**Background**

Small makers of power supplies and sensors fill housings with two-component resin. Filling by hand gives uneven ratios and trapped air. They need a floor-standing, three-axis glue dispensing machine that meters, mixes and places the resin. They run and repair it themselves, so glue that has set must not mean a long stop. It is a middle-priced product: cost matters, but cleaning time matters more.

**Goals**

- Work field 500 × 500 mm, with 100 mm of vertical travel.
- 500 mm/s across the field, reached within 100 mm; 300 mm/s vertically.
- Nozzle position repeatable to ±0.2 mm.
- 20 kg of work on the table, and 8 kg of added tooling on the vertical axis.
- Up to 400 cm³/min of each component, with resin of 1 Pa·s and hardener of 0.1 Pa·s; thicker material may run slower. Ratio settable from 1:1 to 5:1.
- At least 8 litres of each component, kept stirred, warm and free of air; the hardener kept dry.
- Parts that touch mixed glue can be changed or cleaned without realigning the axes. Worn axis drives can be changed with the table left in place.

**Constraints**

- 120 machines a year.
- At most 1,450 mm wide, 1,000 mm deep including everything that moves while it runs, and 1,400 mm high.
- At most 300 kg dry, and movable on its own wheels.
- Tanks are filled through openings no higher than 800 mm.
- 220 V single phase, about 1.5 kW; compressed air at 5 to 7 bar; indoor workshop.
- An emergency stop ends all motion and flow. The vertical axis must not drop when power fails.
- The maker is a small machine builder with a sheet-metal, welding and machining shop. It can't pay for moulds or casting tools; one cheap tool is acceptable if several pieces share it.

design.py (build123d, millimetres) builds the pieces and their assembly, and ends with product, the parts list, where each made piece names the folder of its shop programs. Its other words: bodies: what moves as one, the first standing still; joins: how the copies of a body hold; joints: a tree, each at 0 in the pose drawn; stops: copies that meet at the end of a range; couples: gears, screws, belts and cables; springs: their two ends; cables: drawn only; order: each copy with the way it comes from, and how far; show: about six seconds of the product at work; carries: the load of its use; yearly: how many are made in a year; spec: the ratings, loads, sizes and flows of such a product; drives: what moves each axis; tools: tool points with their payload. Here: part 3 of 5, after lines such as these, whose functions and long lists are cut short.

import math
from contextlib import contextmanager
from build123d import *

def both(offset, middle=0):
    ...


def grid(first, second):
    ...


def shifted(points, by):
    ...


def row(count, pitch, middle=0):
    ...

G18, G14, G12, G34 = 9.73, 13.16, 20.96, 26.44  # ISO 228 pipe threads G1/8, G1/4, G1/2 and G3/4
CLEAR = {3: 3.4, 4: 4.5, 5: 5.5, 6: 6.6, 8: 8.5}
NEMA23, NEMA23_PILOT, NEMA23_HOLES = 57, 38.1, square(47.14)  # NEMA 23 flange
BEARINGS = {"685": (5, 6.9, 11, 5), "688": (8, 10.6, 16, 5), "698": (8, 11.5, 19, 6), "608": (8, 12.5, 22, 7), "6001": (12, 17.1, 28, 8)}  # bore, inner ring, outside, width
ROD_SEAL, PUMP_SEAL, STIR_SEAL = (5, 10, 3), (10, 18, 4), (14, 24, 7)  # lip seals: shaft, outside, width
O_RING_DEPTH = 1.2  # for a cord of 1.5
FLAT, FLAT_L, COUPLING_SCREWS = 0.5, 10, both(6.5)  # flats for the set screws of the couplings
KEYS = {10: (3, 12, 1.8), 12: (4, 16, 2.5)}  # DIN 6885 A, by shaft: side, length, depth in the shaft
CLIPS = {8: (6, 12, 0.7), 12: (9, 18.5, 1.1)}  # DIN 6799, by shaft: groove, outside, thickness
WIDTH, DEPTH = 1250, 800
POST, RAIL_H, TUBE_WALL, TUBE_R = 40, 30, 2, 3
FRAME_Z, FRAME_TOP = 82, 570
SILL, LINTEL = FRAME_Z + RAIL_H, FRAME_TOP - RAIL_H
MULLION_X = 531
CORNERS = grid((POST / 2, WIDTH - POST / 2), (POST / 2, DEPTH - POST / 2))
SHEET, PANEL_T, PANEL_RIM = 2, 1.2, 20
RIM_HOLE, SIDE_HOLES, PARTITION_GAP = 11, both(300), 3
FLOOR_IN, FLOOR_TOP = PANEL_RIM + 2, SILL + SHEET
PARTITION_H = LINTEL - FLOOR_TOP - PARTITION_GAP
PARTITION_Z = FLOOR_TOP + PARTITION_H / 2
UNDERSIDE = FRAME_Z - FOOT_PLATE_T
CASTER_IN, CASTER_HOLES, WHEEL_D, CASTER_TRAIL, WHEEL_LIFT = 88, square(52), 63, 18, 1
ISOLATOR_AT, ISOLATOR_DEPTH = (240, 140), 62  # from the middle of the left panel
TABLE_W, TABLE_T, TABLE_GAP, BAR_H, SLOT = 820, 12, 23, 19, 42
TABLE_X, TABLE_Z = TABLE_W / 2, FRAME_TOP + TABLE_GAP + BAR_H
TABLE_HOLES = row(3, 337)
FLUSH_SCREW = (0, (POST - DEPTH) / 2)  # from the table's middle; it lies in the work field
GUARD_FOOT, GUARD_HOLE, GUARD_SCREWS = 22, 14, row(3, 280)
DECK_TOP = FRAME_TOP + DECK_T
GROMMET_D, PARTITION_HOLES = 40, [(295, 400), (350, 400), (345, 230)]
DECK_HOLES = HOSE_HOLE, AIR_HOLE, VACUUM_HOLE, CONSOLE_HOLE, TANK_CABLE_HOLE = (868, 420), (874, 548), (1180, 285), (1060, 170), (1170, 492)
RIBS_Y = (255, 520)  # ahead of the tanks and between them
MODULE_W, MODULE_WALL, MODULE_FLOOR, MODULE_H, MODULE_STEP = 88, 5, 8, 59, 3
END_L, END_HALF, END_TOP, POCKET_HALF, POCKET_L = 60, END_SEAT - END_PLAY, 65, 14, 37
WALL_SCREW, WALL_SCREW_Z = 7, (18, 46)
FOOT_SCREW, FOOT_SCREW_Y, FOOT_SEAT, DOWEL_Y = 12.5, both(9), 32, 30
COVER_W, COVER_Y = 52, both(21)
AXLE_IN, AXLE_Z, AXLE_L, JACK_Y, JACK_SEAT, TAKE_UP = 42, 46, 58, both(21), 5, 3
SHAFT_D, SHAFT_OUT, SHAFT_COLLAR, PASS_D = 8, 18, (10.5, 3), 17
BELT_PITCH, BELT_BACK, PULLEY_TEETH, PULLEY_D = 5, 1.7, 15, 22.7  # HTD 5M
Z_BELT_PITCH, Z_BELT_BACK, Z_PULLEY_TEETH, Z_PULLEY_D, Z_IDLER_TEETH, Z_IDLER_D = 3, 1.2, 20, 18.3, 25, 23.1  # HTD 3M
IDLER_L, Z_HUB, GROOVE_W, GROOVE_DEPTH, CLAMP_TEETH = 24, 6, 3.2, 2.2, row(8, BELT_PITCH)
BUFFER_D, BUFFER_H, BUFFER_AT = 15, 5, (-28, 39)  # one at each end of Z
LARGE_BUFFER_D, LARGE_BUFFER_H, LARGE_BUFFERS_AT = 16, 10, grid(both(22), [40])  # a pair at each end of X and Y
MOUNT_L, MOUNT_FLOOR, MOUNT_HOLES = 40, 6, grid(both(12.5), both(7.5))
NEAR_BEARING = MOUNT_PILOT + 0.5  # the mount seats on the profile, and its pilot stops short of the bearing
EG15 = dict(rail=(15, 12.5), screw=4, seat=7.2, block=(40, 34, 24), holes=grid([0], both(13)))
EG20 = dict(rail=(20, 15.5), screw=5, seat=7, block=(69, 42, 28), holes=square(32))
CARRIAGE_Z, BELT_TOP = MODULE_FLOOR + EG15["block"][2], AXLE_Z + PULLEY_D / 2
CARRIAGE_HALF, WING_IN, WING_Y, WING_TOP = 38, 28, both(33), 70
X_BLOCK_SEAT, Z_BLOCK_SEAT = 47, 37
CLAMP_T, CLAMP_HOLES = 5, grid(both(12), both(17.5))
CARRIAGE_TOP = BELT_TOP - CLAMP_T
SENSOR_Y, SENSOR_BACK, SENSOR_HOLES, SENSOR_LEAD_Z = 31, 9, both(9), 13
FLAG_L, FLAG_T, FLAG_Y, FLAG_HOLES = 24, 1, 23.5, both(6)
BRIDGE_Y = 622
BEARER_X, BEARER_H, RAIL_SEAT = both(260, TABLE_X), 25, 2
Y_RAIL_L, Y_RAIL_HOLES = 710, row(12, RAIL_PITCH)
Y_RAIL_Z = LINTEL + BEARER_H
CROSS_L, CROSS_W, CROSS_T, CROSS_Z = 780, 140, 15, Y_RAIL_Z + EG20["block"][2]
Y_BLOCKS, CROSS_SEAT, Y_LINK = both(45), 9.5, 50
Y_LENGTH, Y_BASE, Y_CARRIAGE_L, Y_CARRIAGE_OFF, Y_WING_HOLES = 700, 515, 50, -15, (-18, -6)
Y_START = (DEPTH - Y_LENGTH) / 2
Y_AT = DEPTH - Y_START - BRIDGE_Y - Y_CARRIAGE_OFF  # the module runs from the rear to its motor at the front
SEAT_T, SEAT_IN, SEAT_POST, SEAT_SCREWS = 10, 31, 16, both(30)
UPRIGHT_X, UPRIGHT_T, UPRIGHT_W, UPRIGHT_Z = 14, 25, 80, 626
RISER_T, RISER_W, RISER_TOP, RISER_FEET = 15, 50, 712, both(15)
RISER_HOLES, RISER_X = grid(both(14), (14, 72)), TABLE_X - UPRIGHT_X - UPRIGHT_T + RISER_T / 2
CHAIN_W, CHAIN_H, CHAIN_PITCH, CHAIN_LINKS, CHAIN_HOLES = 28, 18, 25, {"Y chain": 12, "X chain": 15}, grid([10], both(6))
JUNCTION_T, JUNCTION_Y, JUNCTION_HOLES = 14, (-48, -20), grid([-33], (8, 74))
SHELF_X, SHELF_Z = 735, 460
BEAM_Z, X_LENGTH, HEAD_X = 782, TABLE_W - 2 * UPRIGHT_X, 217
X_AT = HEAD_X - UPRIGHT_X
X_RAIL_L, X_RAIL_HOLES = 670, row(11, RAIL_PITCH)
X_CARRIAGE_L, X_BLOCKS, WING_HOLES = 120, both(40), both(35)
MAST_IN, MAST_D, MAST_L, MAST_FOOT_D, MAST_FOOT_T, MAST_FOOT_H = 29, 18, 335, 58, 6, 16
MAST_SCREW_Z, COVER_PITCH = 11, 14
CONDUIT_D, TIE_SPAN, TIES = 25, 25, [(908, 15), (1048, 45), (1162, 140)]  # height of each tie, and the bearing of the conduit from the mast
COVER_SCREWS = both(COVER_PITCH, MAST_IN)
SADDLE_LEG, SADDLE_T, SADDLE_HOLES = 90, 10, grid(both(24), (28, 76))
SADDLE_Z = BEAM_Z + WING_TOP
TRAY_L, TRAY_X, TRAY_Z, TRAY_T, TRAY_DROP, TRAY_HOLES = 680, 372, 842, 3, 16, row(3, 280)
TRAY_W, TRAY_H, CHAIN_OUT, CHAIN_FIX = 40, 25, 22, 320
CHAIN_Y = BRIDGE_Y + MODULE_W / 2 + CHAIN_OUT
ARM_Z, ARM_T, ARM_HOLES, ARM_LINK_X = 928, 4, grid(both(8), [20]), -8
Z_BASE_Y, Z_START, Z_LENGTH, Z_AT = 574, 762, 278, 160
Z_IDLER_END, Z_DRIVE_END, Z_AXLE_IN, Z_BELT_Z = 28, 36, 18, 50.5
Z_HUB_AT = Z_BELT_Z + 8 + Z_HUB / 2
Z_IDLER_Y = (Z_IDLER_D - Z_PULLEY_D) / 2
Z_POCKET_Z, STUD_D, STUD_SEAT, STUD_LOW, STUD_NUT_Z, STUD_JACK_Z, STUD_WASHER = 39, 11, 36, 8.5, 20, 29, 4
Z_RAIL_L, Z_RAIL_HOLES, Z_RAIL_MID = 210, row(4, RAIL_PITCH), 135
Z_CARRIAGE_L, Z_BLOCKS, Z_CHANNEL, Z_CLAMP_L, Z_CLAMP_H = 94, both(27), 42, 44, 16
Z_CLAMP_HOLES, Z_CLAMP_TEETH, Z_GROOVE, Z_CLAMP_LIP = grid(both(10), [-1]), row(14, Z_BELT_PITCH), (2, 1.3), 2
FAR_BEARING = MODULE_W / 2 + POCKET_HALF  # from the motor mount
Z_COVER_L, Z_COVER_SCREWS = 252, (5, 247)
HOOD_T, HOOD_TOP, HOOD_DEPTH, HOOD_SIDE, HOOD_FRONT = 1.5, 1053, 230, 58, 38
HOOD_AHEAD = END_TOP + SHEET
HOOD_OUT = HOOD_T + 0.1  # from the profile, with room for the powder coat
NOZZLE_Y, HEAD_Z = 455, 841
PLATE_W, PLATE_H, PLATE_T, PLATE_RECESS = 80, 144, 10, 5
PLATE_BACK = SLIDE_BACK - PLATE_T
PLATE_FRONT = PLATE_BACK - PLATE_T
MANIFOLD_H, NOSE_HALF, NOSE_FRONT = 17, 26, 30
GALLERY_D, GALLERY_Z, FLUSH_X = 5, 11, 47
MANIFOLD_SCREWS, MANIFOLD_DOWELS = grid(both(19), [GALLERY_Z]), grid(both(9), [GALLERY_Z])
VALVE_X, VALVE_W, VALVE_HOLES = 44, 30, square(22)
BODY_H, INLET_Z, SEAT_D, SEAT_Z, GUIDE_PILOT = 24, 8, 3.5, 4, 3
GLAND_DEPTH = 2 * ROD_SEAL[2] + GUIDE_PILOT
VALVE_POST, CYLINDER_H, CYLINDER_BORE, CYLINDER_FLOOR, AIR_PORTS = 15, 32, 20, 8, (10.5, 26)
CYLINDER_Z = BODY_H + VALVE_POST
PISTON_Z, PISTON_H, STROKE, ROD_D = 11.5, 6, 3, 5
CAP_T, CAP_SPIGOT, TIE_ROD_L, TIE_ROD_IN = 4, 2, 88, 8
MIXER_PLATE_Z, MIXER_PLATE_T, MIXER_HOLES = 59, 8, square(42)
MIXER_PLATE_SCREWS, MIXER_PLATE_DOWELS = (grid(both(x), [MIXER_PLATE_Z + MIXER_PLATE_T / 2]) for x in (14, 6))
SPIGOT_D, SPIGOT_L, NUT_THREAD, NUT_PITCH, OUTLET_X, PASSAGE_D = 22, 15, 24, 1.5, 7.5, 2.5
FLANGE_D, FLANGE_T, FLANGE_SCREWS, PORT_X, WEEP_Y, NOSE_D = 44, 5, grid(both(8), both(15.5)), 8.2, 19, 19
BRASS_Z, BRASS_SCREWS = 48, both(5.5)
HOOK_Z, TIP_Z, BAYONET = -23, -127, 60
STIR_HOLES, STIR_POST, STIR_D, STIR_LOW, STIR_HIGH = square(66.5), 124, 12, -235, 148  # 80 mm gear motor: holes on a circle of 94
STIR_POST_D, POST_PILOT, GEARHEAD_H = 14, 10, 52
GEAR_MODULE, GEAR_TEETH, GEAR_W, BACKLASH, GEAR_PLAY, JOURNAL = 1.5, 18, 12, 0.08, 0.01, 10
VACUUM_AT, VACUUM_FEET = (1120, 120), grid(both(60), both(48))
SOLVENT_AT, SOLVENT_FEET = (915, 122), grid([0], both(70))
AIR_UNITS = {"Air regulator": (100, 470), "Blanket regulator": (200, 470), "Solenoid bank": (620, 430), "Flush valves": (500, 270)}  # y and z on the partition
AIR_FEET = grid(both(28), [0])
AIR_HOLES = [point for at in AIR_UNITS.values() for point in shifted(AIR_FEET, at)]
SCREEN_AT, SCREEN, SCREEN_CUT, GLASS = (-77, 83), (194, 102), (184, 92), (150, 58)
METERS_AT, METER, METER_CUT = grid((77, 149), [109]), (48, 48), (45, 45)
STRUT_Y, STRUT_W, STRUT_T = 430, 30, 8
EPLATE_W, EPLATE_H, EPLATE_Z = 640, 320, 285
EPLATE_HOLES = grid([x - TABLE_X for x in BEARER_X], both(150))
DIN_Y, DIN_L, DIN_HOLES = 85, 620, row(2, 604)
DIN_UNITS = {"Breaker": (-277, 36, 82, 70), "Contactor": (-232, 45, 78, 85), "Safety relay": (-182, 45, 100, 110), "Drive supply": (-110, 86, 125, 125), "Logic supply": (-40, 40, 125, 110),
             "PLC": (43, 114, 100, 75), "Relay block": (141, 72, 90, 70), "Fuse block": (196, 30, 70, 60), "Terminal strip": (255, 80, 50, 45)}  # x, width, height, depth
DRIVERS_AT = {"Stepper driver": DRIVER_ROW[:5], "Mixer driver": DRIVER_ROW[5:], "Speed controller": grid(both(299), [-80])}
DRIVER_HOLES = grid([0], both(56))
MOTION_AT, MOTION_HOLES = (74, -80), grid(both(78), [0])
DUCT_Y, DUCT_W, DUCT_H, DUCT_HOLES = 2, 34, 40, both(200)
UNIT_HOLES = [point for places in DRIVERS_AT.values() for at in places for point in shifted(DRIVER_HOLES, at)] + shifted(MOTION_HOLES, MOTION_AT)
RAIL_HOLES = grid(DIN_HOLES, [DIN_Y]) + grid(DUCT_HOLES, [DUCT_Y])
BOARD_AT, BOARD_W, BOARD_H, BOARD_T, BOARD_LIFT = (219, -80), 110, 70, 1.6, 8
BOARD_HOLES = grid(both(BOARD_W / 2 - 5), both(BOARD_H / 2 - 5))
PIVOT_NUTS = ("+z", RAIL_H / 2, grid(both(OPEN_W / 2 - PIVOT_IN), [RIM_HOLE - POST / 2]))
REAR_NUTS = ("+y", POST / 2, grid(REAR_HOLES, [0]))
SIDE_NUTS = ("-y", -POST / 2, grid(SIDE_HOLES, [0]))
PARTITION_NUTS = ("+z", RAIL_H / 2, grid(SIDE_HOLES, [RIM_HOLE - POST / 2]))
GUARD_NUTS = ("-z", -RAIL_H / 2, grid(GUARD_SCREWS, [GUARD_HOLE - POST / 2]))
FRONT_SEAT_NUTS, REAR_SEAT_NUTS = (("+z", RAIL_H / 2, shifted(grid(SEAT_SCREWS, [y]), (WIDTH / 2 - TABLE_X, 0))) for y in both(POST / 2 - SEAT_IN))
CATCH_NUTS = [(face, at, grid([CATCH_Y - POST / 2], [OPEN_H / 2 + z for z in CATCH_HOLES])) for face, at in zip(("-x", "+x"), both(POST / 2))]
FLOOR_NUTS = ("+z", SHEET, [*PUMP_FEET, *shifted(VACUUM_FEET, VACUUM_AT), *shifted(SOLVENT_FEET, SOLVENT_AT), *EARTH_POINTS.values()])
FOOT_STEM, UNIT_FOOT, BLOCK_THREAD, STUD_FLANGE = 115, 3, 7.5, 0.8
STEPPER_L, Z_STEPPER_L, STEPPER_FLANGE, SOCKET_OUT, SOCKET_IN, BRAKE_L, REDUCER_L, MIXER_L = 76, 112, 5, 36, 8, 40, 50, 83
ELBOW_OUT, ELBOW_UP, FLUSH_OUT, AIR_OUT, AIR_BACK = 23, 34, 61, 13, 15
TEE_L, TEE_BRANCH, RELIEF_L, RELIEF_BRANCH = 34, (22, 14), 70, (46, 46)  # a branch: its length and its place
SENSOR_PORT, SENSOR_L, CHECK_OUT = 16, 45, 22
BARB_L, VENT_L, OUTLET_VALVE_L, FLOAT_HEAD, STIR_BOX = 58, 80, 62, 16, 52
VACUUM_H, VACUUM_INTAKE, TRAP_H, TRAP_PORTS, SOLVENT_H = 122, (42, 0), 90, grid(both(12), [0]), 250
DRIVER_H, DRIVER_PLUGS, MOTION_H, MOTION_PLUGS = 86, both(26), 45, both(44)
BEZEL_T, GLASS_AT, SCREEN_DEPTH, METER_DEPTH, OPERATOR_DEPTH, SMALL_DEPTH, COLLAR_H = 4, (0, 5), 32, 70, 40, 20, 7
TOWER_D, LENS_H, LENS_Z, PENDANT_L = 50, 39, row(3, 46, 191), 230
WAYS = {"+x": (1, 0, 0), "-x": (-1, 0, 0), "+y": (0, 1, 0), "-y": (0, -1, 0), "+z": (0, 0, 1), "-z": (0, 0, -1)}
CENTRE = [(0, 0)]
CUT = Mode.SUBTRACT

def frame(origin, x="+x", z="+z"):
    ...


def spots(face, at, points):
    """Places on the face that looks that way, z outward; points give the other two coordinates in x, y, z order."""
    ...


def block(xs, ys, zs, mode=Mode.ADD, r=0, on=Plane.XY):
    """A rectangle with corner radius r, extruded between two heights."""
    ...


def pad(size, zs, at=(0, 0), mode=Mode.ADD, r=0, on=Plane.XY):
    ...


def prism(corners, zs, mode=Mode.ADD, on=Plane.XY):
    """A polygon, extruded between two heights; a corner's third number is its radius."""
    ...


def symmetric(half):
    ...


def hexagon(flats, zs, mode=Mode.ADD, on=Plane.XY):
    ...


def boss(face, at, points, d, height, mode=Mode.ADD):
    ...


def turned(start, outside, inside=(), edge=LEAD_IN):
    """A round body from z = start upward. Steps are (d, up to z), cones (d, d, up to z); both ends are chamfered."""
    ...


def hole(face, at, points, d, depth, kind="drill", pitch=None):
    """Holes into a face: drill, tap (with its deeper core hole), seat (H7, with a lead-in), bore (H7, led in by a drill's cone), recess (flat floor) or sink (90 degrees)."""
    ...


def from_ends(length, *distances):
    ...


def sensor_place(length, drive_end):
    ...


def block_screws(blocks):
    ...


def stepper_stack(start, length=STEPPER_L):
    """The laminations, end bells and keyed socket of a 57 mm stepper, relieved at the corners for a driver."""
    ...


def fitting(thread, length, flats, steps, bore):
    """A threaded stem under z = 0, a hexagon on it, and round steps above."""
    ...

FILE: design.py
def make_glue_elbow():
    with BuildPart() as p:
        hexagon(13, (0, 8))
        turned(-6, [(G18, ELBOW_OUT)])
        pad((14, 14), both(7, ELBOW_OUT), r=2)
        boss("+y", 0, [(0, ELBOW_OUT)], 11, ELBOW_UP)
        hexagon(14, (12, 24), on=Plane((0, 0, ELBOW_OUT), x_dir=WAYS["+x"], z_dir=WAYS["+y"]))
        hole("-z", -6, CENTRE, 6, ELBOW_OUT + 9)
        hole("+y", ELBOW_UP, [(0, ELBOW_OUT)], 5.5, ELBOW_UP)
    return p.part


def make_flush_tee():  # through its cock the hardener hose is bled and flushed into a cup
    with BuildPart() as p:
        add(make_glue_elbow())
        turned(ELBOW_OUT + 7, [(15, ELBOW_OUT + 22), (12, FLUSH_OUT)])
        boss("+y", 0, [(0, ELBOW_OUT + 15)], 6, 14)
        boss("+x", 0, [(0, ELBOW_OUT + 15)], 9, AIR_BACK)
        block(both(11), (14, 21), both(4, ELBOW_OUT + 15), r=2)
    return p.part


def make_air_elbow():
    with BuildPart() as p:
        hexagon(8, (0, 4))
        turned(-3.5, [(5, 4), (9, AIR_OUT + 5)])
        boss("+x", 0, [(0, AIR_OUT)], 10.5, AIR_BACK)
        hole("-z", -3.5, CENTRE, 2, AIR_OUT + 5)
        hole("+x", AIR_BACK, [(0, AIR_OUT)], 4, AIR_BACK)
    return p.part


def make_check_valve():
    with BuildPart() as p:
        hexagon(9, (0, 4))
        turned(-4, [(5, 4), (9, CHECK_OUT + 5)])
        boss("+x", 0, [(0, CHECK_OUT)], 8, AIR_BACK)
    return p.part


def make_suction_tee():
    with BuildPart() as p:
        boss("+y", 0, [(0, TEE_BRANCH[1])], 8, TEE_BRANCH[0])
        fitting(G14, 8, 17, [(16, TEE_L)], 8)
        hole("+y", TEE_BRANCH[0], [(0, TEE_BRANCH[1])], 5, TEE_BRANCH[0])
    return p.part


def make_relief_valve():
    with BuildPart() as p:
        length, at = RELIEF_BRANCH
        boss("+y", 0, [(0, at)], 16, length - 12)
        boss("+y", 0, [(0, at)], 8, length)
        boss("+x", 0, [(0, at)], 15, SENSOR_PORT)
        fitting(G14, 8, 17, [(16, at - 10), (19, at + 10), (9, RELIEF_L)], 6)
        hole("+x", SENSOR_PORT, [(0, at)], G18, 7)
        hole("+x", SENSOR_PORT, [(0, at)], 4, SENSOR_PORT)
    return p.part


def make_pressure_sensor():
    with BuildPart() as p:
        hexagon(19, (0, 8))
        turned(-6, [(G18, 8), (18, SENSOR_L - 10), (12, SENSOR_L)])
    return p.part


def make_vacuum_barb():
    with BuildPart() as p:
        fitting(G14, 8, 19, [(15, 30), (21, 40), (18, 48), (21, BARB_L)], 9)
        boss("+y", 6, [(0, 20)], 6, 5)
        block(both(3), (11, 13), (10, 30))
    return p.part


def make_outlet_valve():
    with BuildPart() as p:
        fitting(G14, 10, 19, [(24, 32), (19, 48), (16, OUTLET_VALVE_L)], 8)
        boss("-y", -10, [(0, 20)], 8, 8)
        block(both(5), (-20, -18), (15, 62))
    return p.part


def make_vent_valve():
    with BuildPart() as p:
        fitting(G14, 8, 17, [(12, 44), (19, 72), (8, VENT_L)], 5)
    return p.part


def make_vent_knob():
    with BuildPart() as p:
        turned(VENT_L, [(15, VENT_L + 14)], edge=2)
    return p.part


def make_gauge():
    with BuildPart() as p:
        hexagon(14, (0, 6))
        turned(-8, [(G14, 12)])
        boss("-y", 11, [(0, 34)], 50, 22)
        hole("-y", -11, [(0, 34)], 44, 2)
    return p.part


def make_float_switch():
    with BuildPart() as p:
        hexagon(24, (0, 6))
        turned(-205, [(8, -200), (17, -170), (8, -8), (G12, 6), (12, FLOAT_HEAD)])  # the float passes the thread's core of 18.6
    return p.part


def make_fill_cap():
    with BuildPart() as p:
        turned(-14, [(G34, 0), (48, 10)], edge=1)
        with PolarLocations(26, 8):
            Cylinder(4, 20, mode=CUT)
    return p.part


def make_stirrer_motor():
    with BuildPart() as p:
        pad((80, 80), (0, 42), r=6)
        pad((78, 78), (42, 43), r=6)
        pad((80, 80), (43, GEARHEAD_H), r=6)
        boss("+z", GEARHEAD_H, CENTRE, 76, 72)
        pad((78, 78), (124, 158), r=12)
        fillet(p.edges().group_by(Axis.Z)[-1], 3)
        block((-STIR_BOX, -30), both(14), (62, 96), r=3)
        for face, at in (("-y", -39), ("+y", 39), ("-x", -39), ("+x", 39)):
            boss(face, at, [(0, 131)], 6, 1.5)
        for y in row(7, 8):
            pad((52, 4), (156, 158), (0, y), CUT)
        boss("-y", -37, [(0, 62)], 7, 3)  # earth screw
        hole("-z", 0, STIR_HOLES, CLEAR[6], GEARHEAD_H)
        boss("+z", GEARHEAD_H, STIR_HOLES, 12, 110, CUT)  # the cowl is relieved for a driver
        hole("-z", 0, CENTRE, STIR_D + 0.1, 32)
        boss("+z", 9.9, CENTRE, 41, 14.2, CUT)
    return p.part


def make_pump_drive():
    with BuildPart() as p:
        pad((NEMA23, NEMA23), (0, STEPPER_FLANGE), r=4)
        turned(-2, [(NEMA23_PILOT - 0.05, 0), (55, REDUCER_L)])
        stepper_stack(REDUCER_L)
        hole("-z", 0, NEMA23_HOLES, CLEAR[4], STEPPER_FLANGE)
        hole("-z", -2, CENTRE, JOURNAL + 0.1, 40)
        boss("+z", 14.9, CENTRE, 41, 15.2, CUT)
    return p.part


def flanged(size, height, foot, holes, screw, r=2):
    """A case on a flat foot with screw holes."""
    pad(foot, (0, UNIT_FOOT), r=2)
    pad(size, (0, height), r=r)
    hole("+z", UNIT_FOOT, holes, CLEAR[screw], UNIT_FOOT)


def make_vacuum_pump():
    with BuildPart() as p:
        flanged((100, 60), 30, (140, 112), VACUUM_FEET, 5)
        boss("+x", -75, [(0, 55)], 80, 150)
        pad((56, 66), (55, VACUUM_H), VACUUM_INTAKE, r=8)
        hole("+z", VACUUM_H, [VACUUM_INTAKE], G14, 12)
    return p.part


def make_vacuum_trap():
    with BuildPart() as p:
        turned(-8, [(G14, 0), (20, 6), (20, 56, 14), (56, TRAP_H - 14)])
        boss("+z", TRAP_H - 14, TRAP_PORTS, 18, 14)
    return p.part


def make_solvent_tank():
    with BuildPart() as p:
        flanged((40, 100), 8, (50, 160), SOLVENT_FEET, 5)
        turned(UNIT_FOOT, [(114, 205), (126, 220), (114, 40, 232), (14, SOLVENT_H)], edge=1)
        boss("+z", 220, [(34, 0)], 28, 46)  # regulator
        boss("+z", 220, [(0, -34)], 14, 36)  # safety valve
    return p.part


def make_air_regulator():
    with BuildPart() as p:
        flanged((40, 40), 48, (70, 30), AIR_FEET, 4)
        boss("-y", -20, [(0, 28)], 34, 70)
        boss("+y", 20, [(0, 28)], 30, 40)
        boss("+z", 48, CENTRE, 38, 16)
    return p.part


def make_solenoid_bank():
    with BuildPart() as p:
        flanged((42, 70), 22, (70, 30), AIR_FEET, 4)
        for x in both(10.5):
            pad((18, 66), (22, 48), (x, 0), r=1)
            pad((20, 30), (20, 50), (x, 48), r=2)
    return p.part


def make_flush_valves():
    with BuildPart() as p:
        flanged((42, 60), 24, (70, 30), AIR_FEET, 4)
        boss("+z", 24, grid([0], both(15)), 26, 32)
    return p.part


# ================================================================ Bought units: controls
def make_din_rail():  # IEC 60715, 35 x 7.5
    with BuildPart() as p:
        prism(symmetric([(13.5, 0), (13.5, 6.5), (17.5, 6.5), (17.5, 7.5), (12.5, 7.5), (12.5, 1)]), both(DIN_L / 2), on=Plane.YZ)
        hole("+z", 1, grid(DIN_HOLES, [0]), CLEAR[4], 1)
    return p.part


def make_wiring_duct():  # without its fingers and lid
    with BuildPart() as p:
        prism(symmetric([(DUCT_W / 2, 0), (DUCT_W / 2, DUCT_H), (DUCT_W / 2 - 1, DUCT_H), (DUCT_W / 2 - 1, 1)]), both(DIN_L / 2), on=Plane.YZ)
        hole("+z", 1, grid(DUCT_HOLES, [0]), CLEAR[4], 1)
    return p.part


def make_din_unit(name):
    with BuildPart() as p:
        _, width, height, depth = DIN_UNITS[name]
        hook = [(17.55, 7.5), (17.55, 6.45), (16.9, 6.45), (18.5, 4), (20.5, 4), (19.5, 22), (21, 22), (22, 4)]
        prism(symmetric([*hook, (height / 2, 4), (height / 2, depth - 14), (height / 2 - 12, depth - 14), (height / 2 - 12, depth)]), both(width / 2), on=Plane.YZ)
        hole("+z", depth - 14, grid(row(width // 10, 9), both(height / 2 - 6)), 5, 4)
    return p.part


def make_driver():
    with BuildPart() as p:
        flanged((34, 100), DRIVER_H - 10, (34, 122), DRIVER_HOLES, 4)
        for y in DRIVER_PLUGS:
            pad((12, 32), (0, DRIVER_H), (0, y))
        for z in row(5, 10, 36):
            block((-17, -9), both(50), both(3, z), CUT)
    return p.part


def make_motion_controller():
    with BuildPart() as p:
        flanged((140, 110), MOTION_H - 10, (168, 110), MOTION_HOLES, 4)
        for y in MOTION_PLUGS:
            pad((124, 12), (0, MOTION_H), (0, y))
    return p.part


def instrument(bezel, cut, depth):
    """A bezel on z = 0, its case behind, and the barbs of its panel clips."""
    pad(bezel, (0, BEZEL_T), r=3)
    pad([s - 0.4 for s in cut], (-depth, 0))
    for side in (-1, 1):
        x = cut[0] / 2
        prism([(side * (x - 1), -SHEET - 0.05), (side * (x + 0.6), -SHEET - 0.05), (side * (x - 1), -12)], both(6), on=Plane.XZ)
        block((side * (x - 3.5), side * (x - 1.6)), both(12), (-22, -1), CUT)


def make_touch_panel():
    with BuildPart() as p:
        instrument(SCREEN, SCREEN_CUT, SCREEN_DEPTH)
        pad([s - 8 for s in SCREEN], (BEZEL_T - 0.4, BEZEL_T), mode=CUT, r=2)  # the front foil lies inside a rim
        pad(GLASS, (BEZEL_T - 1.5, BEZEL_T), GLASS_AT, CUT)
        hole("+z", BEZEL_T, grid([-85], row(3, 9, 10)), 2.5, 1)  # status lamps
    return p.part


def make_touch_glass():
    with BuildPart() as p:
        pad(GLASS, (BEZEL_T - 1.5, BEZEL_T - 0.5), GLASS_AT)
    return p.part


def make_temperature_controller():
    with BuildPart() as p:
        instrument(METER, METER_CUT, METER_DEPTH)
        for y in (1, 13):
            pad((32, 9), (BEZEL_T - 0.6, BEZEL_T), (0, y), CUT)
        boss("+z", BEZEL_T, grid(row(4, 10), [-14]), 6, 0.8)
    return p.part


def operator(collar, height):
    """The contact block, threaded neck and collar of a 22 mm control."""
    turned(-OPERATOR_DEPTH, [(19, -14), (22, 0), (collar, height - 2), (collar, collar - 3, height)])


def make_button_body():
    with BuildPart() as p:
        operator(30, COLLAR_H)
    return p.part


def make_button_cap():
    with BuildPart() as p:
        turned(COLLAR_H, [(23, COLLAR_H + 1.5)])
    return p.part


def make_selector_knob():
    with BuildPart() as p:
        turned(COLLAR_H, [(23, COLLAR_H + 3)])
        pad((7, 22), (COLLAR_H + 1, COLLAR_H + 14), r=2)
    return p.part


def make_main_switch():  # its contact block is drawn no wider than its neck
    with BuildPart() as p:
        turned(-ISOLATOR_DEPTH, [(20, -14), (22, 0)])
        pad((64, 64), (0, COLLAR_H), r=5)
    return p.part


def make_main_switch_handle():
    with BuildPart() as p:
        turned(COLLAR_H, [(48, COLLAR_H + 8)], edge=1)
        pad((12, 48), (COLLAR_H + 1, COLLAR_H + 24), r=4)
        hole("+x", 6, [(14, COLLAR_H + 16)], 7, 12)  # for a padlock
    return p.part


def make_stop_body():
    with BuildPart() as p:
        operator(33, COLLAR_H)
    return p.part


def make_stop_cap():
    with BuildPart() as p:
        turned(COLLAR_H, [(24, COLLAR_H + 1), (37, COLLAR_H + 10)], edge=0)
        fillet(p.edges().group_by(Axis.Z)[-1], 4)
    return p.part


def make_speed_knob():
    with BuildPart() as p:
        turned(-SMALL_DEPTH, [(6.5, -8), (8, 0), (20, 2), (17, 15, 10)])
    return p.part

def make_toggle_switch():
    with BuildPart() as p:
        hexagon(11, (0, 2))
        turned(-SMALL_DEPTH, [(6.5, -8), (8, 5), (2.5, 3.5, 13)])
    return p.part


def make_tower_light():
    with BuildPart() as p:
        tiers = [step for z in LENS_Z for step in ((TOWER_D, z), (TOWER_D - 4, z + LENS_H))]
        turned(-14, [(22, 0), (38, 5), (38, 22, 10), (20, 62), *tiers, (TOWER_D, 285)], edge=1.5)
        boss("-y", 15, [(0, 38)], 38, 30)
        boss("-y", -15, [(0, 38)], 14, 2)
        with Locations(*[(0, 0, z) for z in row(4, 5.5, 125)]), PolarLocations(TOWER_D / 2, 6):
            Box(5, 18, 2.5, mode=CUT)
    return p.part


def make_teach_pendant():
    with BuildPart() as p:
        pad((PENDANT_L, 92), both(20), (0, 46), r=16, on=Plane.YZ)
        fillet(p.edges().group_by(Axis.X)[0] + p.edges().group_by(Axis.X)[-1], 6)
        pad((60, 64), (-20, -19), (62, 46), CUT, 2, Plane.YZ)
        boss("-x", -20, grid(row(6, 19, -36), row(4, 16, 46)), 11, 1)
    return p.part


def make_circlip(shaft):
    with BuildPart() as p:
        groove, outside, thickness = CLIPS[shaft]
        turned(0, [(outside, thickness)], [(groove, thickness)], edge=0)
        block((-outside, 0), both(groove / 2 - 0.4), (0, thickness), CUT)
    return p.part


# ================================================================ Where each copy goes, in the order of assembly
PLACES, BODIES, JOINS, ORDER, JOINTS, STOPS, COUPLES, DRIVES, SPRINGS = {}, {"frame": []}, [], [], [], [], [], [], []
LUGS = {}
BENCH = [(Location(), "frame", ORDER)]  # the coordinates, body and list of steps in use


def world(point):
    return [round(v, 3) for v in (BENCH[-1][0] * Pos(*point)).position]


def heading(way, place=Location()):
    place = BENCH[-1][0] * place
    return [round(v, 5) + 0.0 for v in (place * Pos(*WAYS[way])).position - place.position]


def step(put, source, travel, then=()):
    return {"put": put, "path": [[travel * v for v in source], *then]} if then else {"put": put, "from": list(source), "travel": travel}


@contextmanager
def within(place=Location(), body=None, steps=None):
    outer = BENCH[-1]
    BENCH.append((outer[0] * place, body or outer[1], outer[2] if steps is None else steps))
    yield
    BENCH.pop()


@contextmanager
def group(name, way, travel, place=Location(), body=None, then=()):
    """What is built aside, and then comes in as one from that way."""
    steps = []
    with within(place, body, steps):
        yield
    BENCH[-1][2].extend([{"group": name, "steps": steps}, step(["@" + name], heading(way), travel, then)])


def new_copy(piece, place, body=None):
    PLACES.setdefault(piece, []).append(BENCH[-1][0] * place)
    name = f"{piece}-{len(PLACES[piece])}"
    BODIES.setdefault(body or BENCH[-1][1], []).append(name)
    return name


def fit(piece, places=Location(), way=None, travel=40, body=None, then=(), **joins):
    """Fits copies from that way, or along their own z; then: the further moves out of the cabinet. Keywords name a join, and the copies that it is made with."""
    names, steps = [], {}
    for place in places if isinstance(places, list) else [places]:
        names.append(new_copy(piece, place, body))
        steps.setdefault(tuple(heading(way) if way else heading("+z", place)), []).append(names[-1])
        for kind, others in joins.items():
            JOINS.extend([names[-1], other, kind] for other in ([others] if isinstance(others, str) else others))
    for source, put in steps.items():
        BENCH[-1][2].append(step(put, source, travel, then))
    return names if isinstance(places, list) else names[0]


def unit(parts, way="+z", travel=40):
    """Fits the parts (piece, place, body) of one bought unit in one step."""
    names = [new_copy(*part) for part in parts]
    BENCH[-1][2].append(step(names, heading(way), travel))
    return names


def lay(piece, place, how):
    name = new_copy(piece, place)
    BENCH[-1][2].append({"put": [name], "in_place": how})
    return name


def screws(size, face, at, points, kind="Screw", then=()):
    """On the axes, head, pumps and stirrers they are set in threadlocker."""
    return fit(f"{kind} {size}", spots(face, at, points), travel=int(size.split("x")[1]) + 8, then=then)


def set_screws(size, shaft, zs):
    """They bear on the shaft's key, or on its flat."""
    seat = shaft / 2 + (KEYS[shaft][0] - KEYS[shaft][2] if shaft in KEYS else -FLAT)
    screws(size, "-y", -seat - int(size.split("x")[1]), grid([0], zs), "Set screw")


@contextmanager
def coupling(piece, place, body, size, shaft, screws_at=COUPLING_SCREWS):
    """A coupling goes on before its motor, and is tightened on both shafts after it."""
    fit(piece, place, body=body)
    yield
    with within(place, body):
        set_screws(size, shaft, screws_at)


def bearing(size, z, way, seat, inner=None, join="press", travel=40):
    """Fits a bearing that is joined to its seat, and gives its inner ring."""
    rings = unit([(f"Bearing {size} outer", Pos(0, 0, z)), (f"Bearing {size} inner", Pos(0, 0, z), inner)], way, travel)
    JOINS.append([rings[0], seat, join])
    return rings[1]


def opposed_seals(piece, z, width, seat):
    """Back to back: the inner lip holds pressure in, the outer one keeps air out of a vacuum."""
    for place in (Pos(0, 0, z), frame((0, 0, z + 2 * width), z="-z")):
        fit(piece, place, "+z", 60, press=seat)


def joint(name, moves, way="+z", at=(0, 0, 0), kind="hinge", **words):
    JOINTS.append({"name": name, "type": kind, "on": BENCH[-1][1], "moves": moves, "at": world(at), "axis": heading(way), **words})


def stop(name, at, *between):
    STOPS.append({"joint": name, "at": at, "between": list(between)})


def drive(name, by, rated, peak, speed, brake=False):
    DRIVES.append({"joint": name, "by": by, "rated": rated, "peak": peak, "speed": speed, "brake": brake})


def earth_point(name, place, host):
    """A ring terminal, locked on a stud that is welded to its host and masked for coating."""
    with within(place):
        fit("Weld stud", weld=host)
        LUGS[name] = fit("Earth lug", Pos(0, 0, STUD_FLANGE), travel=15)
        fit("Toothed washer", Pos(0, 0, STUD_FLANGE + 1), travel=15)
        fit("Nut M5", Pos(0, 0, STUD_FLANGE + 1.6), travel=15)


def weld_frame():  # MIG fillet welds; floor, shelf and deck are stitched
    left, middle, right, front, rear = POST / 2, TABLE_W - POST / 2, WIDTH - POST / 2, POST / 2, DEPTH - POST / 2
    low, high = FRAME_Z + RAIL_H / 2, FRAME_TOP - RAIL_H / 2
    sills = [fit("Front rail", Pos(WIDTH / 2, front, low)), fit("Rear rail", Pos(WIDTH / 2, rear, low))]
    posts = [fit("Post", Pos(x, y, FRAME_Z), weld=sills[y > front]) for x, y in CORNERS]
    fit("Side rail", frame((left, DEPTH / 2, low), "-y"), weld=posts[:2])
    fit("Side rail", frame((right, DEPTH / 2, low), "+y"), weld=posts[2:])
    fit("Partition rail", frame((middle, DEPTH / 2, low), "+y"), weld=sills)
    fit("Floor rail", frame((TABLE_X, DEPTH / 2, low), "+y"), weld=sills)
    mullion = fit("Mullion", Pos(MULLION_X, front, SILL), weld=sills[0])
    fit("Floor", Pos(0, 0, SILL), travel=480, weld=sills)
    lintels = [fit("Front lintel", frame((WIDTH / 2, front, high), "-x", "-z"), "+z", weld=[*posts[::2], mullion]),
               fit("Rear lintel", frame((WIDTH / 2, rear, high), "-x", "-z"), "+z", weld=posts[1::2])]
    fit("Guard rail", frame((left, DEPTH / 2, high), "+y", "-z"), "+z", weld=posts[:2])
    inner = fit("Middle rail", frame((middle, DEPTH / 2, high), "-y", "-z"), "+z", weld=lintels)
    outer = fit("Side rail", frame((right, DEPTH / 2, high), "-y", "-z"), "+z", weld=posts[2:])
    ledge = fit("Deck ledge", frame((TABLE_W + STRUT_T / 2, POST, high), "+y"), weld=inner)
    ribs = fit("Deck rib", [Pos(TABLE_W + STRUT_T, y, high) for y in RIBS_Y], weld=[ledge, outer])
    for x in BEARER_X:
        strut = fit("Strut", Pos(x, STRUT_Y + STRUT_T / 2, FLOOR_TOP), travel=480, weld="Floor-1")
        fit("Rail bearer", frame((x, DEPTH / 2, Y_RAIL_Z + RAIL_SEAT - BEARER_H / 2), "+y"), weld=[*lintels, strut])
    with group("chain shelf", "+z", 130, Pos(SHELF_X, DEPTH / 2, SHELF_Z)):
        fit("Clinch nut", spots("-z", 0, [(y, CHAIN_FIX + x) for x, y in CHAIN_HOLES]), press=fit("Chain shelf", weld=lintels))
    for lintel, post, y in zip(lintels, posts, (front, rear)):
        spacers = [fit("Table spacer", Pos(x, y, FRAME_TOP), weld=under) for x, under in ((left, post), (middle, lintel))]
        fit("Table bar", Pos(TABLE_X, y, TABLE_Z - BAR_H / 2), weld=spacers)
    fit("Deck", Pos(0, 0, FRAME_TOP), travel=60, weld=[*lintels, outer, ledge, *ribs])
    for k, ((x, y), along) in enumerate(zip(grid((0, WIDTH), (0, DEPTH)), ("+x", "-y", "+y", "-x"))):
        with group(f"foot plate {k + 1}", "-z", 40, frame((x, y, UNDERSIDE), along)):
            fit("Foot boss", Pos(*CORNERS[0]), weld=fit("Foot plate", weld=sills[y > 0]))


def set_rivet_nuts():  # after coating
    walls = {"Front rail": [PIVOT_NUTS], "Front lintel": [PIVOT_NUTS, FRONT_SEAT_NUTS], "Rear rail": [REAR_NUTS], "Rear lintel": [REAR_NUTS, REAR_SEAT_NUTS],
             "Side rail": [SIDE_NUTS], "Guard rail": [SIDE_NUTS, GUARD_NUTS], "Partition rail": [PARTITION_NUTS], "Middle rail": [PARTITION_NUTS, GUARD_NUTS],
             "Mullion": CATCH_NUTS, "Floor": [FLOOR_NUTS]}
    for piece, faces in walls.items():
        for number, place in enumerate(PLACES[piece], 1):
            with within(place):
                fit("Rivet nut", [spot for nuts in faces for spot in spots(*nuts)], travel=20, crimp=f"{piece}-{number}")


def fit_feet():  # the feet lift the castors off the floor; these are drawn without joints
    fit("Foot nut", [Pos(x, y, UNDERSIDE - 8) for x, y in CORNERS], "-z")
    fit("Levelling foot", [Pos(x, y, 0) for x, y in CORNERS], "-z", 60)
    for x, y in grid((CASTER_IN, WIDTH - CASTER_IN), (CASTER_IN, DEPTH - CASTER_IN)):
        with within(frame((x, y, 0), "+x" if x < WIDTH / 2 else "-x")):
            unit([("Caster", Pos(0, 0, UNDERSIDE)), ("Caster wheel", frame((-CASTER_TRAIL, 0, WHEEL_D / 2 + WHEEL_LIFT), z="+y"))], "-z")
            screws("M6x10", "-z", UNDERSIDE - 3, CASTER_HOLES)


EPLATE = frame((TABLE_X, STRUT_Y - SHEET, EPLATE_Z), z="-y")
PARTITION = frame((TABLE_W, DEPTH / 2, PARTITION_Z), "-y", "-x")


def fit_electrics():
    with group("electrical plate", "-y", 20, EPLATE, then=[(-TABLE_W, 0, 0)]):
        plate = fit("Electrical plate")
        fit("Standoff", spots("+z", -SHEET, shifted(BOARD_HOLES, BOARD_AT)), "-z", press=plate)
        fit("Clinch nut", spots("-z", -SHEET, RAIL_HOLES + UNIT_HOLES), press=plate)
        rail = fit("DIN rail", Pos(0, DIN_Y, 0))
        fit("Wiring duct", Pos(0, DUCT_Y, 0))
        screws("M4x6", "+z", 1, RAIL_HOLES)
        for piece, places in DRIVERS_AT.items():
            fit(piece, spots("+z", 0, places))
        fit("Motion controller", Pos(*MOTION_AT))
        screws("M4x8", "+z", UNIT_FOOT, UNIT_HOLES)
        fit("Interface board", Pos(*BOARD_AT, BOARD_LIFT))
        screws("M3x6", "+z", BOARD_LIFT + BOARD_T, shifted(BOARD_HOLES, BOARD_AT))
    with within(EPLATE):
        fit("Cover post", spots("+z", 0, EPLATE_HOLES), travel=20)
        for name, (x, *_) in DIN_UNITS.items():
            fit(name, Pos(x, DIN_Y, 0), snap=rail)
    with group("partition", "+x", 470):
        wall = fit("Partition", PARTITION)
        fit("Clinch nut", spots("-x", TABLE_W - PANEL_T, AIR_HOLES), press=wall)
        fit("Panel grommet", spots("+x", TABLE_W, PARTITION_HOLES), snap=wall)
        for piece, at in AIR_UNITS.items():
            fit(piece, spots("+x", TABLE_W, [at]))
        screws("M4x8", "+x", TABLE_W + UNIT_FOOT, AIR_HOLES)
    with within(PARTITION):  # a bead of sealant along its foot keeps spilt glue from the electrics
        fit("Packing shim", spots("+y", PARTITION_H / 2, grid(SIDE_HOLES, [RIM_HOLE])), "+z", 60)
        for face, at in zip(("+y", "-y"), both(PARTITION_H / 2 - PANEL_T)):
            screws("M5x12", face, at, grid(SIDE_HOLES, [RIM_HOLE]))
    fit("Deck grommet", spots("+z", DECK_TOP, DECK_HOLES), snap="Deck-1")


def fit_guide(rail, block_name, kind, holes, blocks, body, size):
    """A rail with its blocks, which are slid aside for the screws under them."""
    sliders = unit([(rail, Location()), *[(block_name, Pos(x, 0, 0), body) for x in blocks]])[1:]
    room = kind["block"][0] / 2 + 5
    covered = [x for x in holes if any(abs(x - at) < room for at in blocks)]
    screws(size, "+z", kind["seat"], [(x, 0) for x in holes if x not in covered])
    for x in covered:
        screws(size, "+z", kind["seat"], [(x, 0)])
        shift = min(x - blocks[0] + room, x - blocks[1] - room, key=lambda s: abs(s + sum(blocks) / 2))
        BENCH[-1][2][-1]["aside"] = {name: [shift * v for v in heading("+x")] for name in sliders}


def fit_idler(axis, piece="Idler"):
    """The idler on its two bearings, about z."""
    fixed = BENCH[-1][1]
    joint(f"{axis} idler", f"{axis} idler")
    with within(body=f"{axis} idler"):
        wheel = fit(piece)
        for z, way in ((-IDLER_L / 2, "-z"), (IDLER_L / 2 - 5, "+z")):
            bearing("688", z, way, wheel, fixed)
    return wheel


def fit_motor(axis, motor, shaft, pulley, pulley_z, pulley_way, screw, screw_z, seat, far_ring):
    """Pulley, shaft, mount, coupling and motor, with z pointing from the profile to the motor."""
    rotor = f"{axis} motor"
    joint(rotor, rotor)
    flats = Rot(0, 0, -90)
    with within(flats, rotor):
        pulley = fit(pulley, Pos(0, 0, -pulley_z), pulley_way)
    with group(f"{axis} shaft", "+z", 90):
        spindle = fit(shaft, flats, body=rotor, glue=far_ring)  # retaining compound
        JOINS.append([spindle, bearing("698", -NEAR_BEARING - BEARINGS["698"][3], "-z", seat, rotor, travel=70), "press"])
    with within(flats, rotor):
        set_screws(screw, SHAFT_D, [-screw_z])
    fit("Motor mount")
    fit("Screw M4x20", spots("+z", MOUNT_FLOOR, MOUNT_HOLES), travel=60)
    with coupling("Axis coupling", Pos(0, 0, SHAFT_OUT + 2) * flats, rotor, "M4x6", SHAFT_D):
        parts = unit([(motor, Pos(0, 0, MOUNT_L)), (motor + " rotor", Pos(0, 0, MOUNT_L) * flats, rotor)])
        screws("M4x14", "+z", MOUNT_L + STEPPER_FLANGE, NEMA23_HOLES)
    return parts, pulley


def fit_sensor(length, drive_end):
    with within(Pos(sensor_place(length, drive_end), SENSOR_Y, MODULE_FLOOR)):
        fit("Home sensor", travel=60)
        screws("M3x10", "+z", 3, grid(SENSOR_HOLES, [0]))


def fit_carriage(piece, length):
    with group(piece, "+z", 60):
        slide = fit(piece)
        with within(frame(((length - FLAG_L) / 2, FLAG_Y, CARRIAGE_Z), z="-z")):
            fit("Home flag")
            screws("M3x6", "+z", FLAG_T, grid(FLAG_HOLES, [0]))
    return slide


def wall_screws(xs, size="M4x12", lift=0):
    for face, at in zip(("-y", "+y"), both(MODULE_W / 2 + lift)):
        screws(size, face, at, grid(xs, WALL_SCREW_Z), "Button screw")


def declare_axis(axis, body, at, faces, slide, length, buffers, buffer_h, pulley, lead, idler, belt, clamp, turn):
    """The slide between the buffers at its two ends, and the pulleys that turn with it."""
    ends = [faces[0] + buffer_h + length / 2 - at, faces[1] - buffer_h - length / 2 - at]
    joint(axis, body, "+x", (at, 0, CARRIAGE_Z), "slide", range=ends)
    for end, buffer in zip(ends, buffers):
        stop(axis, end, slide, buffer)
    COUPLES.append({"follows": f"{axis} motor", "drive": axis, "ratio": turn * 360 / lead, "between": [pulley, clamp], "belt": belt})
    COUPLES.append({"follows": f"{axis} idler", "drive": f"{axis} motor", "between": [idler, pulley], "belt": belt})


def lying_module(axis, length, at, body, carriage_length):
    """The Y and X modules share end blocks, idler, shaft, mount and motor."""
    name = axis.upper()
    fit(f"{name} profile")
    if axis == "x":
        with within(Pos(length / 2, 0, MODULE_FLOOR)):
            fit_guide("X rail", "Guide block 15", EG15, X_RAIL_HOLES, [at - length / 2 + x for x in X_BLOCKS], body, "M4x14")
    fit_sensor(length, END_L)
    with group(f"{axis} idler end", "+z", 70):
        fit("Idler block")
        with within(frame((AXLE_IN, 0, AXLE_Z), z="+y")):
            with group(f"{axis} idler", "-y", 40):
                idler = fit_idler(axis)
            fit("Idler spacer", [Pos(0, 0, IDLER_L / 2), frame((0, 0, -IDLER_L / 2), z="-z")], "-y")
            fit("Idler axle", travel=80)
        screws("M4x45", "-x", JACK_SEAT, grid(JACK_Y, [AXLE_Z]))
        buffers = fit("Large buffer", spots("+x", END_L, LARGE_BUFFERS_AT))
    motor_side = frame((length - AXLE_IN, MODULE_W / 2, AXLE_Z), z="+y")
    with group(f"{axis} drive end", "+z", 70):
        seat = fit("Drive block", Pos(length, 0, 0))
        buffers += fit("Large buffer", spots("-x", length - END_L, LARGE_BUFFERS_AT))
        with within(motor_side):
            ring = bearing("688", -FAR_BEARING - BEARINGS["688"][3], "+z", seat, f"{axis} motor", travel=70)
    wall_screws(from_ends(length, WALL_SCREW))
    with within(motor_side):
        motor, pulley = fit_motor(axis, "Stepper", "Drive shaft", f"{name} pulley", MODULE_W / 2, "+x", "M4x5", MODULE_W / 2, seat, ring)
    with within(Pos(at, 0, 0), body):
        slide = fit_carriage(f"{name} carriage", carriage_length)
        if axis == "x":
            screws("M4x20", "+z", X_BLOCK_SEAT, block_screws(X_BLOCKS))
        clamp = fit("Belt clamp", Pos(0, 0, CARRIAGE_TOP))
    belt = lay(f"{name} belt", motor_side * Pos(0, 0, -MODULE_W / 2), "threaded")
    with within(Pos(at, 0, BELT_TOP + BELT_BACK), body):
        fit("Belt clamp")
        screws("M4x20", "+z", CLAMP_T, CLAMP_HOLES, "Flat screw")
    declare_axis(axis, body, at, (END_L, length - END_L), slide, carriage_length, buffers[::2], LARGE_BUFFER_H, pulley, PULLEY_TEETH * BELT_PITCH, idler, belt, clamp, 1)
    drive(axis, motor, 100, 165, 500)  # 1.2 N m running and 2 N m holding, on a pitch radius of 11.9


Y_MODULE = frame((TABLE_X, DEPTH - Y_START, Y_BASE), "-y")
X_MODULE = Pos(UPRIGHT_X, BRIDGE_Y, BEAM_Z)
Z_MODULE = frame((HEAD_X, Z_BASE_Y, Z_START), "+z", "-y")
HEAD = Pos(HEAD_X, NOZZLE_Y, HEAD_Z)
MAST_AT = (TABLE_W - UPRIGHT_X - MAST_IN, BRIDGE_Y)


def fit_y_axis():
    for x in BEARER_X:
        with within(frame((x, DEPTH / 2, Y_RAIL_Z), "+y")):
            fit_guide("Y rail", "Guide block 20", EG20, Y_RAIL_HOLES, [BRIDGE_Y - DEPTH / 2 + y for y in Y_BLOCKS], "bridge", "M5x16")
    with within(Pos(TABLE_X, BRIDGE_Y, CROSS_Z), "bridge"):
        with group("cross plate", "+z", 60):
            fit("Cross plate")
            fit("Riser", [Pos(x, 0, CROSS_T) for x in both(RISER_X)])
            screws("M6x30", "-z", 0, grid(both(RISER_X), RISER_FEET))
            fit_chain("Chain end", frame((SHELF_X - TABLE_X, Y_LINK, 0), "+y", "-z"))
        screws("M5x16", "+z", CROSS_SEAT, [point for at in grid([x - TABLE_X for x in BEARER_X], Y_BLOCKS) for point in shifted(EG20["holes"], at)])


def hang_y_module():
    """It comes in through the back and is screwed from below, so table and bridge stay on when its belt is changed."""
    seats = [frame((x, 0, -SEAT_T), along) for x, along in zip(from_ends(Y_LENGTH, -Y_START), ("-y", "+y"))]
    with group("y module", "-z", CROSS_Z - LINTEL + 2, Y_MODULE, then=[(0, DEPTH, 0)]):
        lying_module("y", Y_LENGTH, Y_AT, "bridge", Y_CARRIAGE_L)
        fit("Module seat", seats, "-z")
        screws("M6x40", "+z", FOOT_SEAT, grid(from_ends(Y_LENGTH, FOOT_SCREW), FOOT_SCREW_Y))
    with within(Y_MODULE):
        for seat in seats:
            with within(seat):
                screws("M5x45", "-z", 0, grid(SEAT_SCREWS, [SEAT_IN]))
        fit("Screw M5x60", spots("-z", CARRIAGE_Z, grid([Y_AT + x for x in Y_WING_HOLES], WING_Y)), travel=110, body="bridge", then=[(0, DEPTH / 2, 0)])


def fit_chain(piece, place):
    with within(place):
        fit(piece, travel=160)
        screws("M4x8", "+z", 2, CHAIN_HOLES)


def fit_table():
    for x, along in ((0, "+x"), (TABLE_W, "-x")):
        with within(frame((x, DEPTH / 2, FRAME_TOP), along)):
            fit("Slot guard", travel=60)
            screws("M5x10", "+z", SHEET, grid([GUARD_HOLE], GUARD_SCREWS))
    fit_chain("Y chain", frame((SHELF_X, DEPTH / 2 + CHAIN_FIX, SHELF_Z + SHEET), "+y"))
    fit_y_axis()
    with within(Pos(TABLE_X, DEPTH / 2, TABLE_Z)):
        fit("Table", travel=120)
        screws("M6x20", "+z", TABLE_T, [FLUSH_SCREW], "Flat screw")
        screws("M6x20", "+z", TABLE_T, [p for p in grid(TABLE_HOLES, both((DEPTH - POST) / 2)) if p != FLUSH_SCREW], "Button screw")


def fit_x_axis():
    for x, along in zip(from_ends(TABLE_W, UPRIGHT_X), ("+x", "-x")):
        with within(frame((x, BRIDGE_Y, UPRIGHT_Z), along)):
            upright = fit("Upright", travel=100)
            screws("M5x20", "-x", 0, RISER_HOLES)
            if along == "-x":
                fit("Junction box", way="-x")
                screws("M4x20", "-x", -JUNCTION_T, JUNCTION_HOLES)
            fit("Dowel 5x16", spots("+z", BEAM_Z - UPRIGHT_Z - 8.5, [(FOOT_SCREW, DOWEL_Y)]), press=upright)
    with within(X_MODULE):
        with group("x module", "+z", 40):
            lying_module("x", X_LENGTH, X_AT, "carriage", X_CARRIAGE_L)
        screws("M6x45", "+z", FOOT_SEAT, grid(from_ends(X_LENGTH, FOOT_SCREW), FOOT_SCREW_Y))
        fit("X cover", Pos(0, 0, END_TOP))
        screws("M4x10", "+z", END_TOP + SHEET, grid(COVER_SCREWS, COVER_Y), "Button screw")
    with within(Pos(*MAST_AT, BEAM_Z + END_TOP + SHEET)):
        fit("Mast foot")
        screws("M4x16", "+z", MAST_FOOT_T, grid(both(COVER_PITCH), COVER_Y))
        mast = fit("Mast")
        screws("M5x6", "+y", MAST_D / 2 + 6, [(0, MAST_SCREW_Z)], "Set screw")
    for z, bearing_angle in TIES:
        JOINS.append([lay("Cable tie", Pos(*MAST_AT, z) * Rot(0, 0, bearing_angle), "tied"), mast, "tie"])
    with within(frame((TRAY_X, BRIDGE_Y + MODULE_W / 2, TRAY_Z), "-x", "-z")):
        with group("chain tray", "+y", 40):
            fit("Clinch nut", spots("+z", TRAY_T, [(-CHAIN_FIX - x, CHAIN_OUT + y) for x, y in CHAIN_HOLES]), press=fit("Chain tray"))
        screws("M4x8", "+y", TRAY_T, grid(TRAY_HOLES, [TRAY_DROP]))
    fit_chain("X chain", Pos(TRAY_X + CHAIN_FIX, CHAIN_Y, TRAY_Z))


def z_module():
    fit("Z profile")
    with within(Pos(Z_RAIL_MID, 0, MODULE_FLOOR)):
        fit_guide("Z rail", "Guide block 15", EG15, Z_RAIL_HOLES, [Z_AT - Z_RAIL_MID + x for x in Z_BLOCKS], "head", "M4x14")
    fit_sensor(Z_LENGTH, Z_DRIVE_END)
    with group("z idler end", "-x", 50):
        fit("Z idler block")
        with within(Pos(Z_AXLE_IN, Z_IDLER_Y, 0)):
            fit("Idler stud", travel=60)
            fit("Thick washer", frame((0, 0, STUD_NUT_Z), z="-z"))
            fit("Nut M8", frame((0, 0, STUD_NUT_Z - STUD_WASHER), z="-z"))
            with group("z idler", "+z", 40, Pos(0, 0, Z_BELT_Z)):
                idler = fit_idler("z", "Z idler")
            fit("Circlip", Pos(0, 0, Z_BELT_Z + IDLER_L / 2), "+x")
        screws("M4x25", "-x", 0, [(Z_IDLER_Y, STUD_JACK_Z)])
        buffers = fit("Buffer", spots("+x", Z_IDLER_END, [BUFFER_AT]))
    motor_side = frame((Z_LENGTH - Z_AXLE_IN, 0, 0), z="-z")
    with group("z drive end", "+x", 50):
        seat = fit("Z drive block", Pos(Z_LENGTH, 0, 0))
        buffers += fit("Buffer", spots("-x", Z_LENGTH - Z_DRIVE_END, [BUFFER_AT]))
        with within(motor_side):
            ring = bearing("608", -Z_POCKET_Z, "-z", seat, "z motor")  # pressed in with retaining compound
    wall_screws([WALL_SCREW])
    with within(motor_side):
        motor, pulley = fit_motor("z", "Brake stepper", "Z drive shaft", "Z pulley", Z_BELT_Z, "-z", "M4x6", Z_HUB_AT, seat, ring)
    with within(Pos(Z_AT, 0, 0), "head"):
        slide = fit_carriage("Z carriage", Z_CARRIAGE_L)
        screws("M4x10", "+z", Z_BLOCK_SEAT, block_screws(Z_BLOCKS))
    belt = lay("Z belt", Pos(Z_LENGTH - Z_AXLE_IN, 0, Z_BELT_Z), "threaded")
    with within(Pos(Z_AT, 0, Z_CHANNEL), "head"):
        clamp = fit("Z belt clamp")
        screws("M4x25", "+z", Z_CLAMP_H, Z_CLAMP_HOLES)
    declare_axis("z", "head", Z_AT, (Z_IDLER_END, Z_LENGTH - Z_DRIVE_END), slide, Z_CARRIAGE_L, buffers, BUFFER_H, pulley, Z_PULLEY_TEETH * Z_BELT_PITCH, idler, belt, clamp, -1)
    drive("z", motor, 230, 290, 300, brake=True)  # 2.2 N m running and 2.8 N m holding, on a pitch radius of 9.5; lifting head and payload at 3 m/s2 asks 155 N
    fit("Z cover", Pos(0, 0, END_TOP))
    screws("M4x10", "+z", END_TOP + SHEET, grid(Z_COVER_SCREWS, COVER_Y), "Button screw")


def fit_z_axis():
    saddle = Pos(HEAD_X, Z_BASE_Y, SADDLE_Z)
    fit("Saddle", saddle)
    screws("M5x20", "+z", SADDLE_Z + SADDLE_T, shifted(grid(WING_HOLES, WING_Y), (HEAD_X, BRIDGE_Y)))
    with group("z module", "-y", 260, Z_MODULE):
        z_module()
    with within(saddle):
        screws("M5x18", "+y", SADDLE_T, SADDLE_HOLES)
    with within(frame((HEAD_X, Z_BASE_Y + SADDLE_T, ARM_Z), "-x", "-z")):
        with group("chain arm", "+y", 160):
            fit("Chain arm")
            fit_chain("Chain end", frame((-ARM_LINK_X, CHAIN_Y - Z_BASE_Y - SADDLE_T, 0), "-x", "-z"))
        screws("M4x12", "+y", ARM_T, ARM_HOLES)
    fit("Hood", frame((HEAD_X, Z_BASE_Y - HOOD_AHEAD, HOOD_TOP), "-x", "-z"), "+z", 70)
    with within(Z_MODULE):
        wall_screws([Z_LENGTH - WALL_SCREW], lift=HOOD_OUT)


def fit_valve(side):
    """Origin on the manifold; +x points outward."""
    name = f"valve {side}"
    fit("O-ring 6", Pos(0, 0, -O_RING_DEPTH / 2))
    fit("Tie rod", spots("+z", TIE_ROD_L - TIE_ROD_IN, VALVE_HOLES))  # the stack is threaded over them
    seat = fit("Valve body", travel=TIE_ROD_L)
    for k in range(2):
        fit("Rod seal", Pos(0, 0, BODY_H - GLAND_DEPTH + k * ROD_SEAL[2]), press=seat)
    fit("Rod guide", Pos(0, 0, BODY_H))
    fit("Valve post", spots("+z", BODY_H, VALVE_HOLES), travel=60)
    with within(Pos(0, 0, CYLINDER_Z)):
        with group(f"cylinder {side}", "+z", 50):
            cylinder = fit("Air cylinder")
            fit("Rod seal", frame((0, 0, ROD_SEAL[2] + GUIDE_PILOT), z="-z"), press=cylinder)
        with group(f"piston {side}", "+z", 80, Pos(0, 0, PISTON_Z), name):
            needle = fit("Needle", Pos(0, 0, -CYLINDER_Z - PISTON_Z))
            piston = fit("Piston", glue=needle)  # threadlocker, which also seals the thread
            fit("O-ring 17", Pos(0, 0, PISTON_H / 2))
        crown, ceiling, top = PISTON_Z + PISTON_H, CYLINDER_H - CAP_SPIGOT, CYLINDER_H + CAP_T
        SPRINGS.append({"copy": fit("Valve spring", Pos(0, 0, crown)), "from": ["head", world((0, 0, ceiling))], "to": [name, world((0, 0, crown))]})
        fit("O-ring 21", Pos(0, 0, CYLINDER_H - O_RING_DEPTH / 2))
        fit("Cylinder cap", Pos(0, 0, CYLINDER_H))
        fit("Nut M4", spots("+z", top, VALVE_HOLES))
        fit("Sealing nut", Pos(0, 0, top))
        limit = fit("Stroke screw", Pos(0, 0, crown + STROKE))
    joint(name, name, kind="slide", range=[0, STROKE])
    stop(name, 0, needle, seat)
    stop(name, STROKE, piston, limit)
    drive(name, [cylinder, piston], 145, 205, 100)  # 295 mm2 at 5 and 7 bar; without air the spring shuts it with 61 N, against 48 N from 25 bar

def fit_mixer():
    manifold = fit("Manifold")
    for face, at in zip(("-x", "+x"), both(VALVE_X + VALVE_W / 2)):
        fit("Set screw M6x6", spots(face, at, [(0, GALLERY_Z)]), glue=manifold)  # plugs, set in thread sealant
    fit("Check valve", [frame((x, VALVE_W / 2, GALLERY_Z), "+z", "+y") for x in both(FLUSH_X)])
    fit("Dowel 4x12", spots("+y", PLATE_FRONT - 6, MANIFOLD_DOWELS), press=manifold)
    with group("mixer shaft", "+z", 60):  # the outer rings slide into their seat, in retaining compound
        shaft = fit("Mixer shaft", body="mixer")
        for k in (1, 2):
            JOINS.append([shaft, bearing("685", MANIFOLD_H - k * BEARINGS["685"][3], "-z", manifold, "mixer", "glue", 50), "press"])
    fit("O-ring 4", spots("-z", FLANGE_T + O_RING_DEPTH / 2, grid(both(PORT_X), [0])))
    with group("outlet", "-z", 40):
        spigot = fit("Outlet spigot")
        for k in (1, 0):
            fit("Mixer seal", Pos(0, 0, k * ROD_SEAL[2] - SPIGOT_L), "-z", press=spigot)
        fit("O-ring 19", Pos(0, 0, O_RING_DEPTH / 2 - SPIGOT_L), "-z")
    screws("M4x12", "-z", 0, FLANGE_SCREWS, "Button screw")
    fit("Head plate", way="+y")
    screws("M5x16", "+y", PLATE_BACK - PLATE_RECESS, MANIFOLD_SCREWS)
    with coupling("Mixer coupling", Pos(0, 0, BRASS_Z), "mixer", "M3x4", ROD_D, BRASS_SCREWS):
        with group("mixer plate", "-y", 70):
            fit("Dowel 4x12", spots("+y", PLATE_FRONT - 6, MIXER_PLATE_DOWELS), press=fit("Mixer plate"))
        screws("M4x16", "+y", PLATE_BACK - PLATE_RECESS, MIXER_PLATE_SCREWS)
        with within(Pos(0, 0, MIXER_PLATE_Z + MIXER_PLATE_T)):
            motor = unit([("Mixer motor", Location()), ("Mixer rotor", Location(), "mixer")])
            screws("M3x10", "+z", 3, MIXER_HOLES)
    fit("Spring pin", frame((0, 4, HOOK_Z), z="-y"), body="mixer", press=shaft)
    fit("Mixer element", way="-z", travel=12, body="mixer")
    BENCH[-1][2][-1]["turn"] = {"at": world((0, 0, HOOK_Z)), "axis": heading("+z"), "angle": BAYONET}
    fit("Mixer tube", way="-z", travel=110)
    fit("Mixer nut", way="-z", travel=130)
    joint("mixer", "mixer")
    drive("mixer", motor, 0.12, 0.3, 18000)
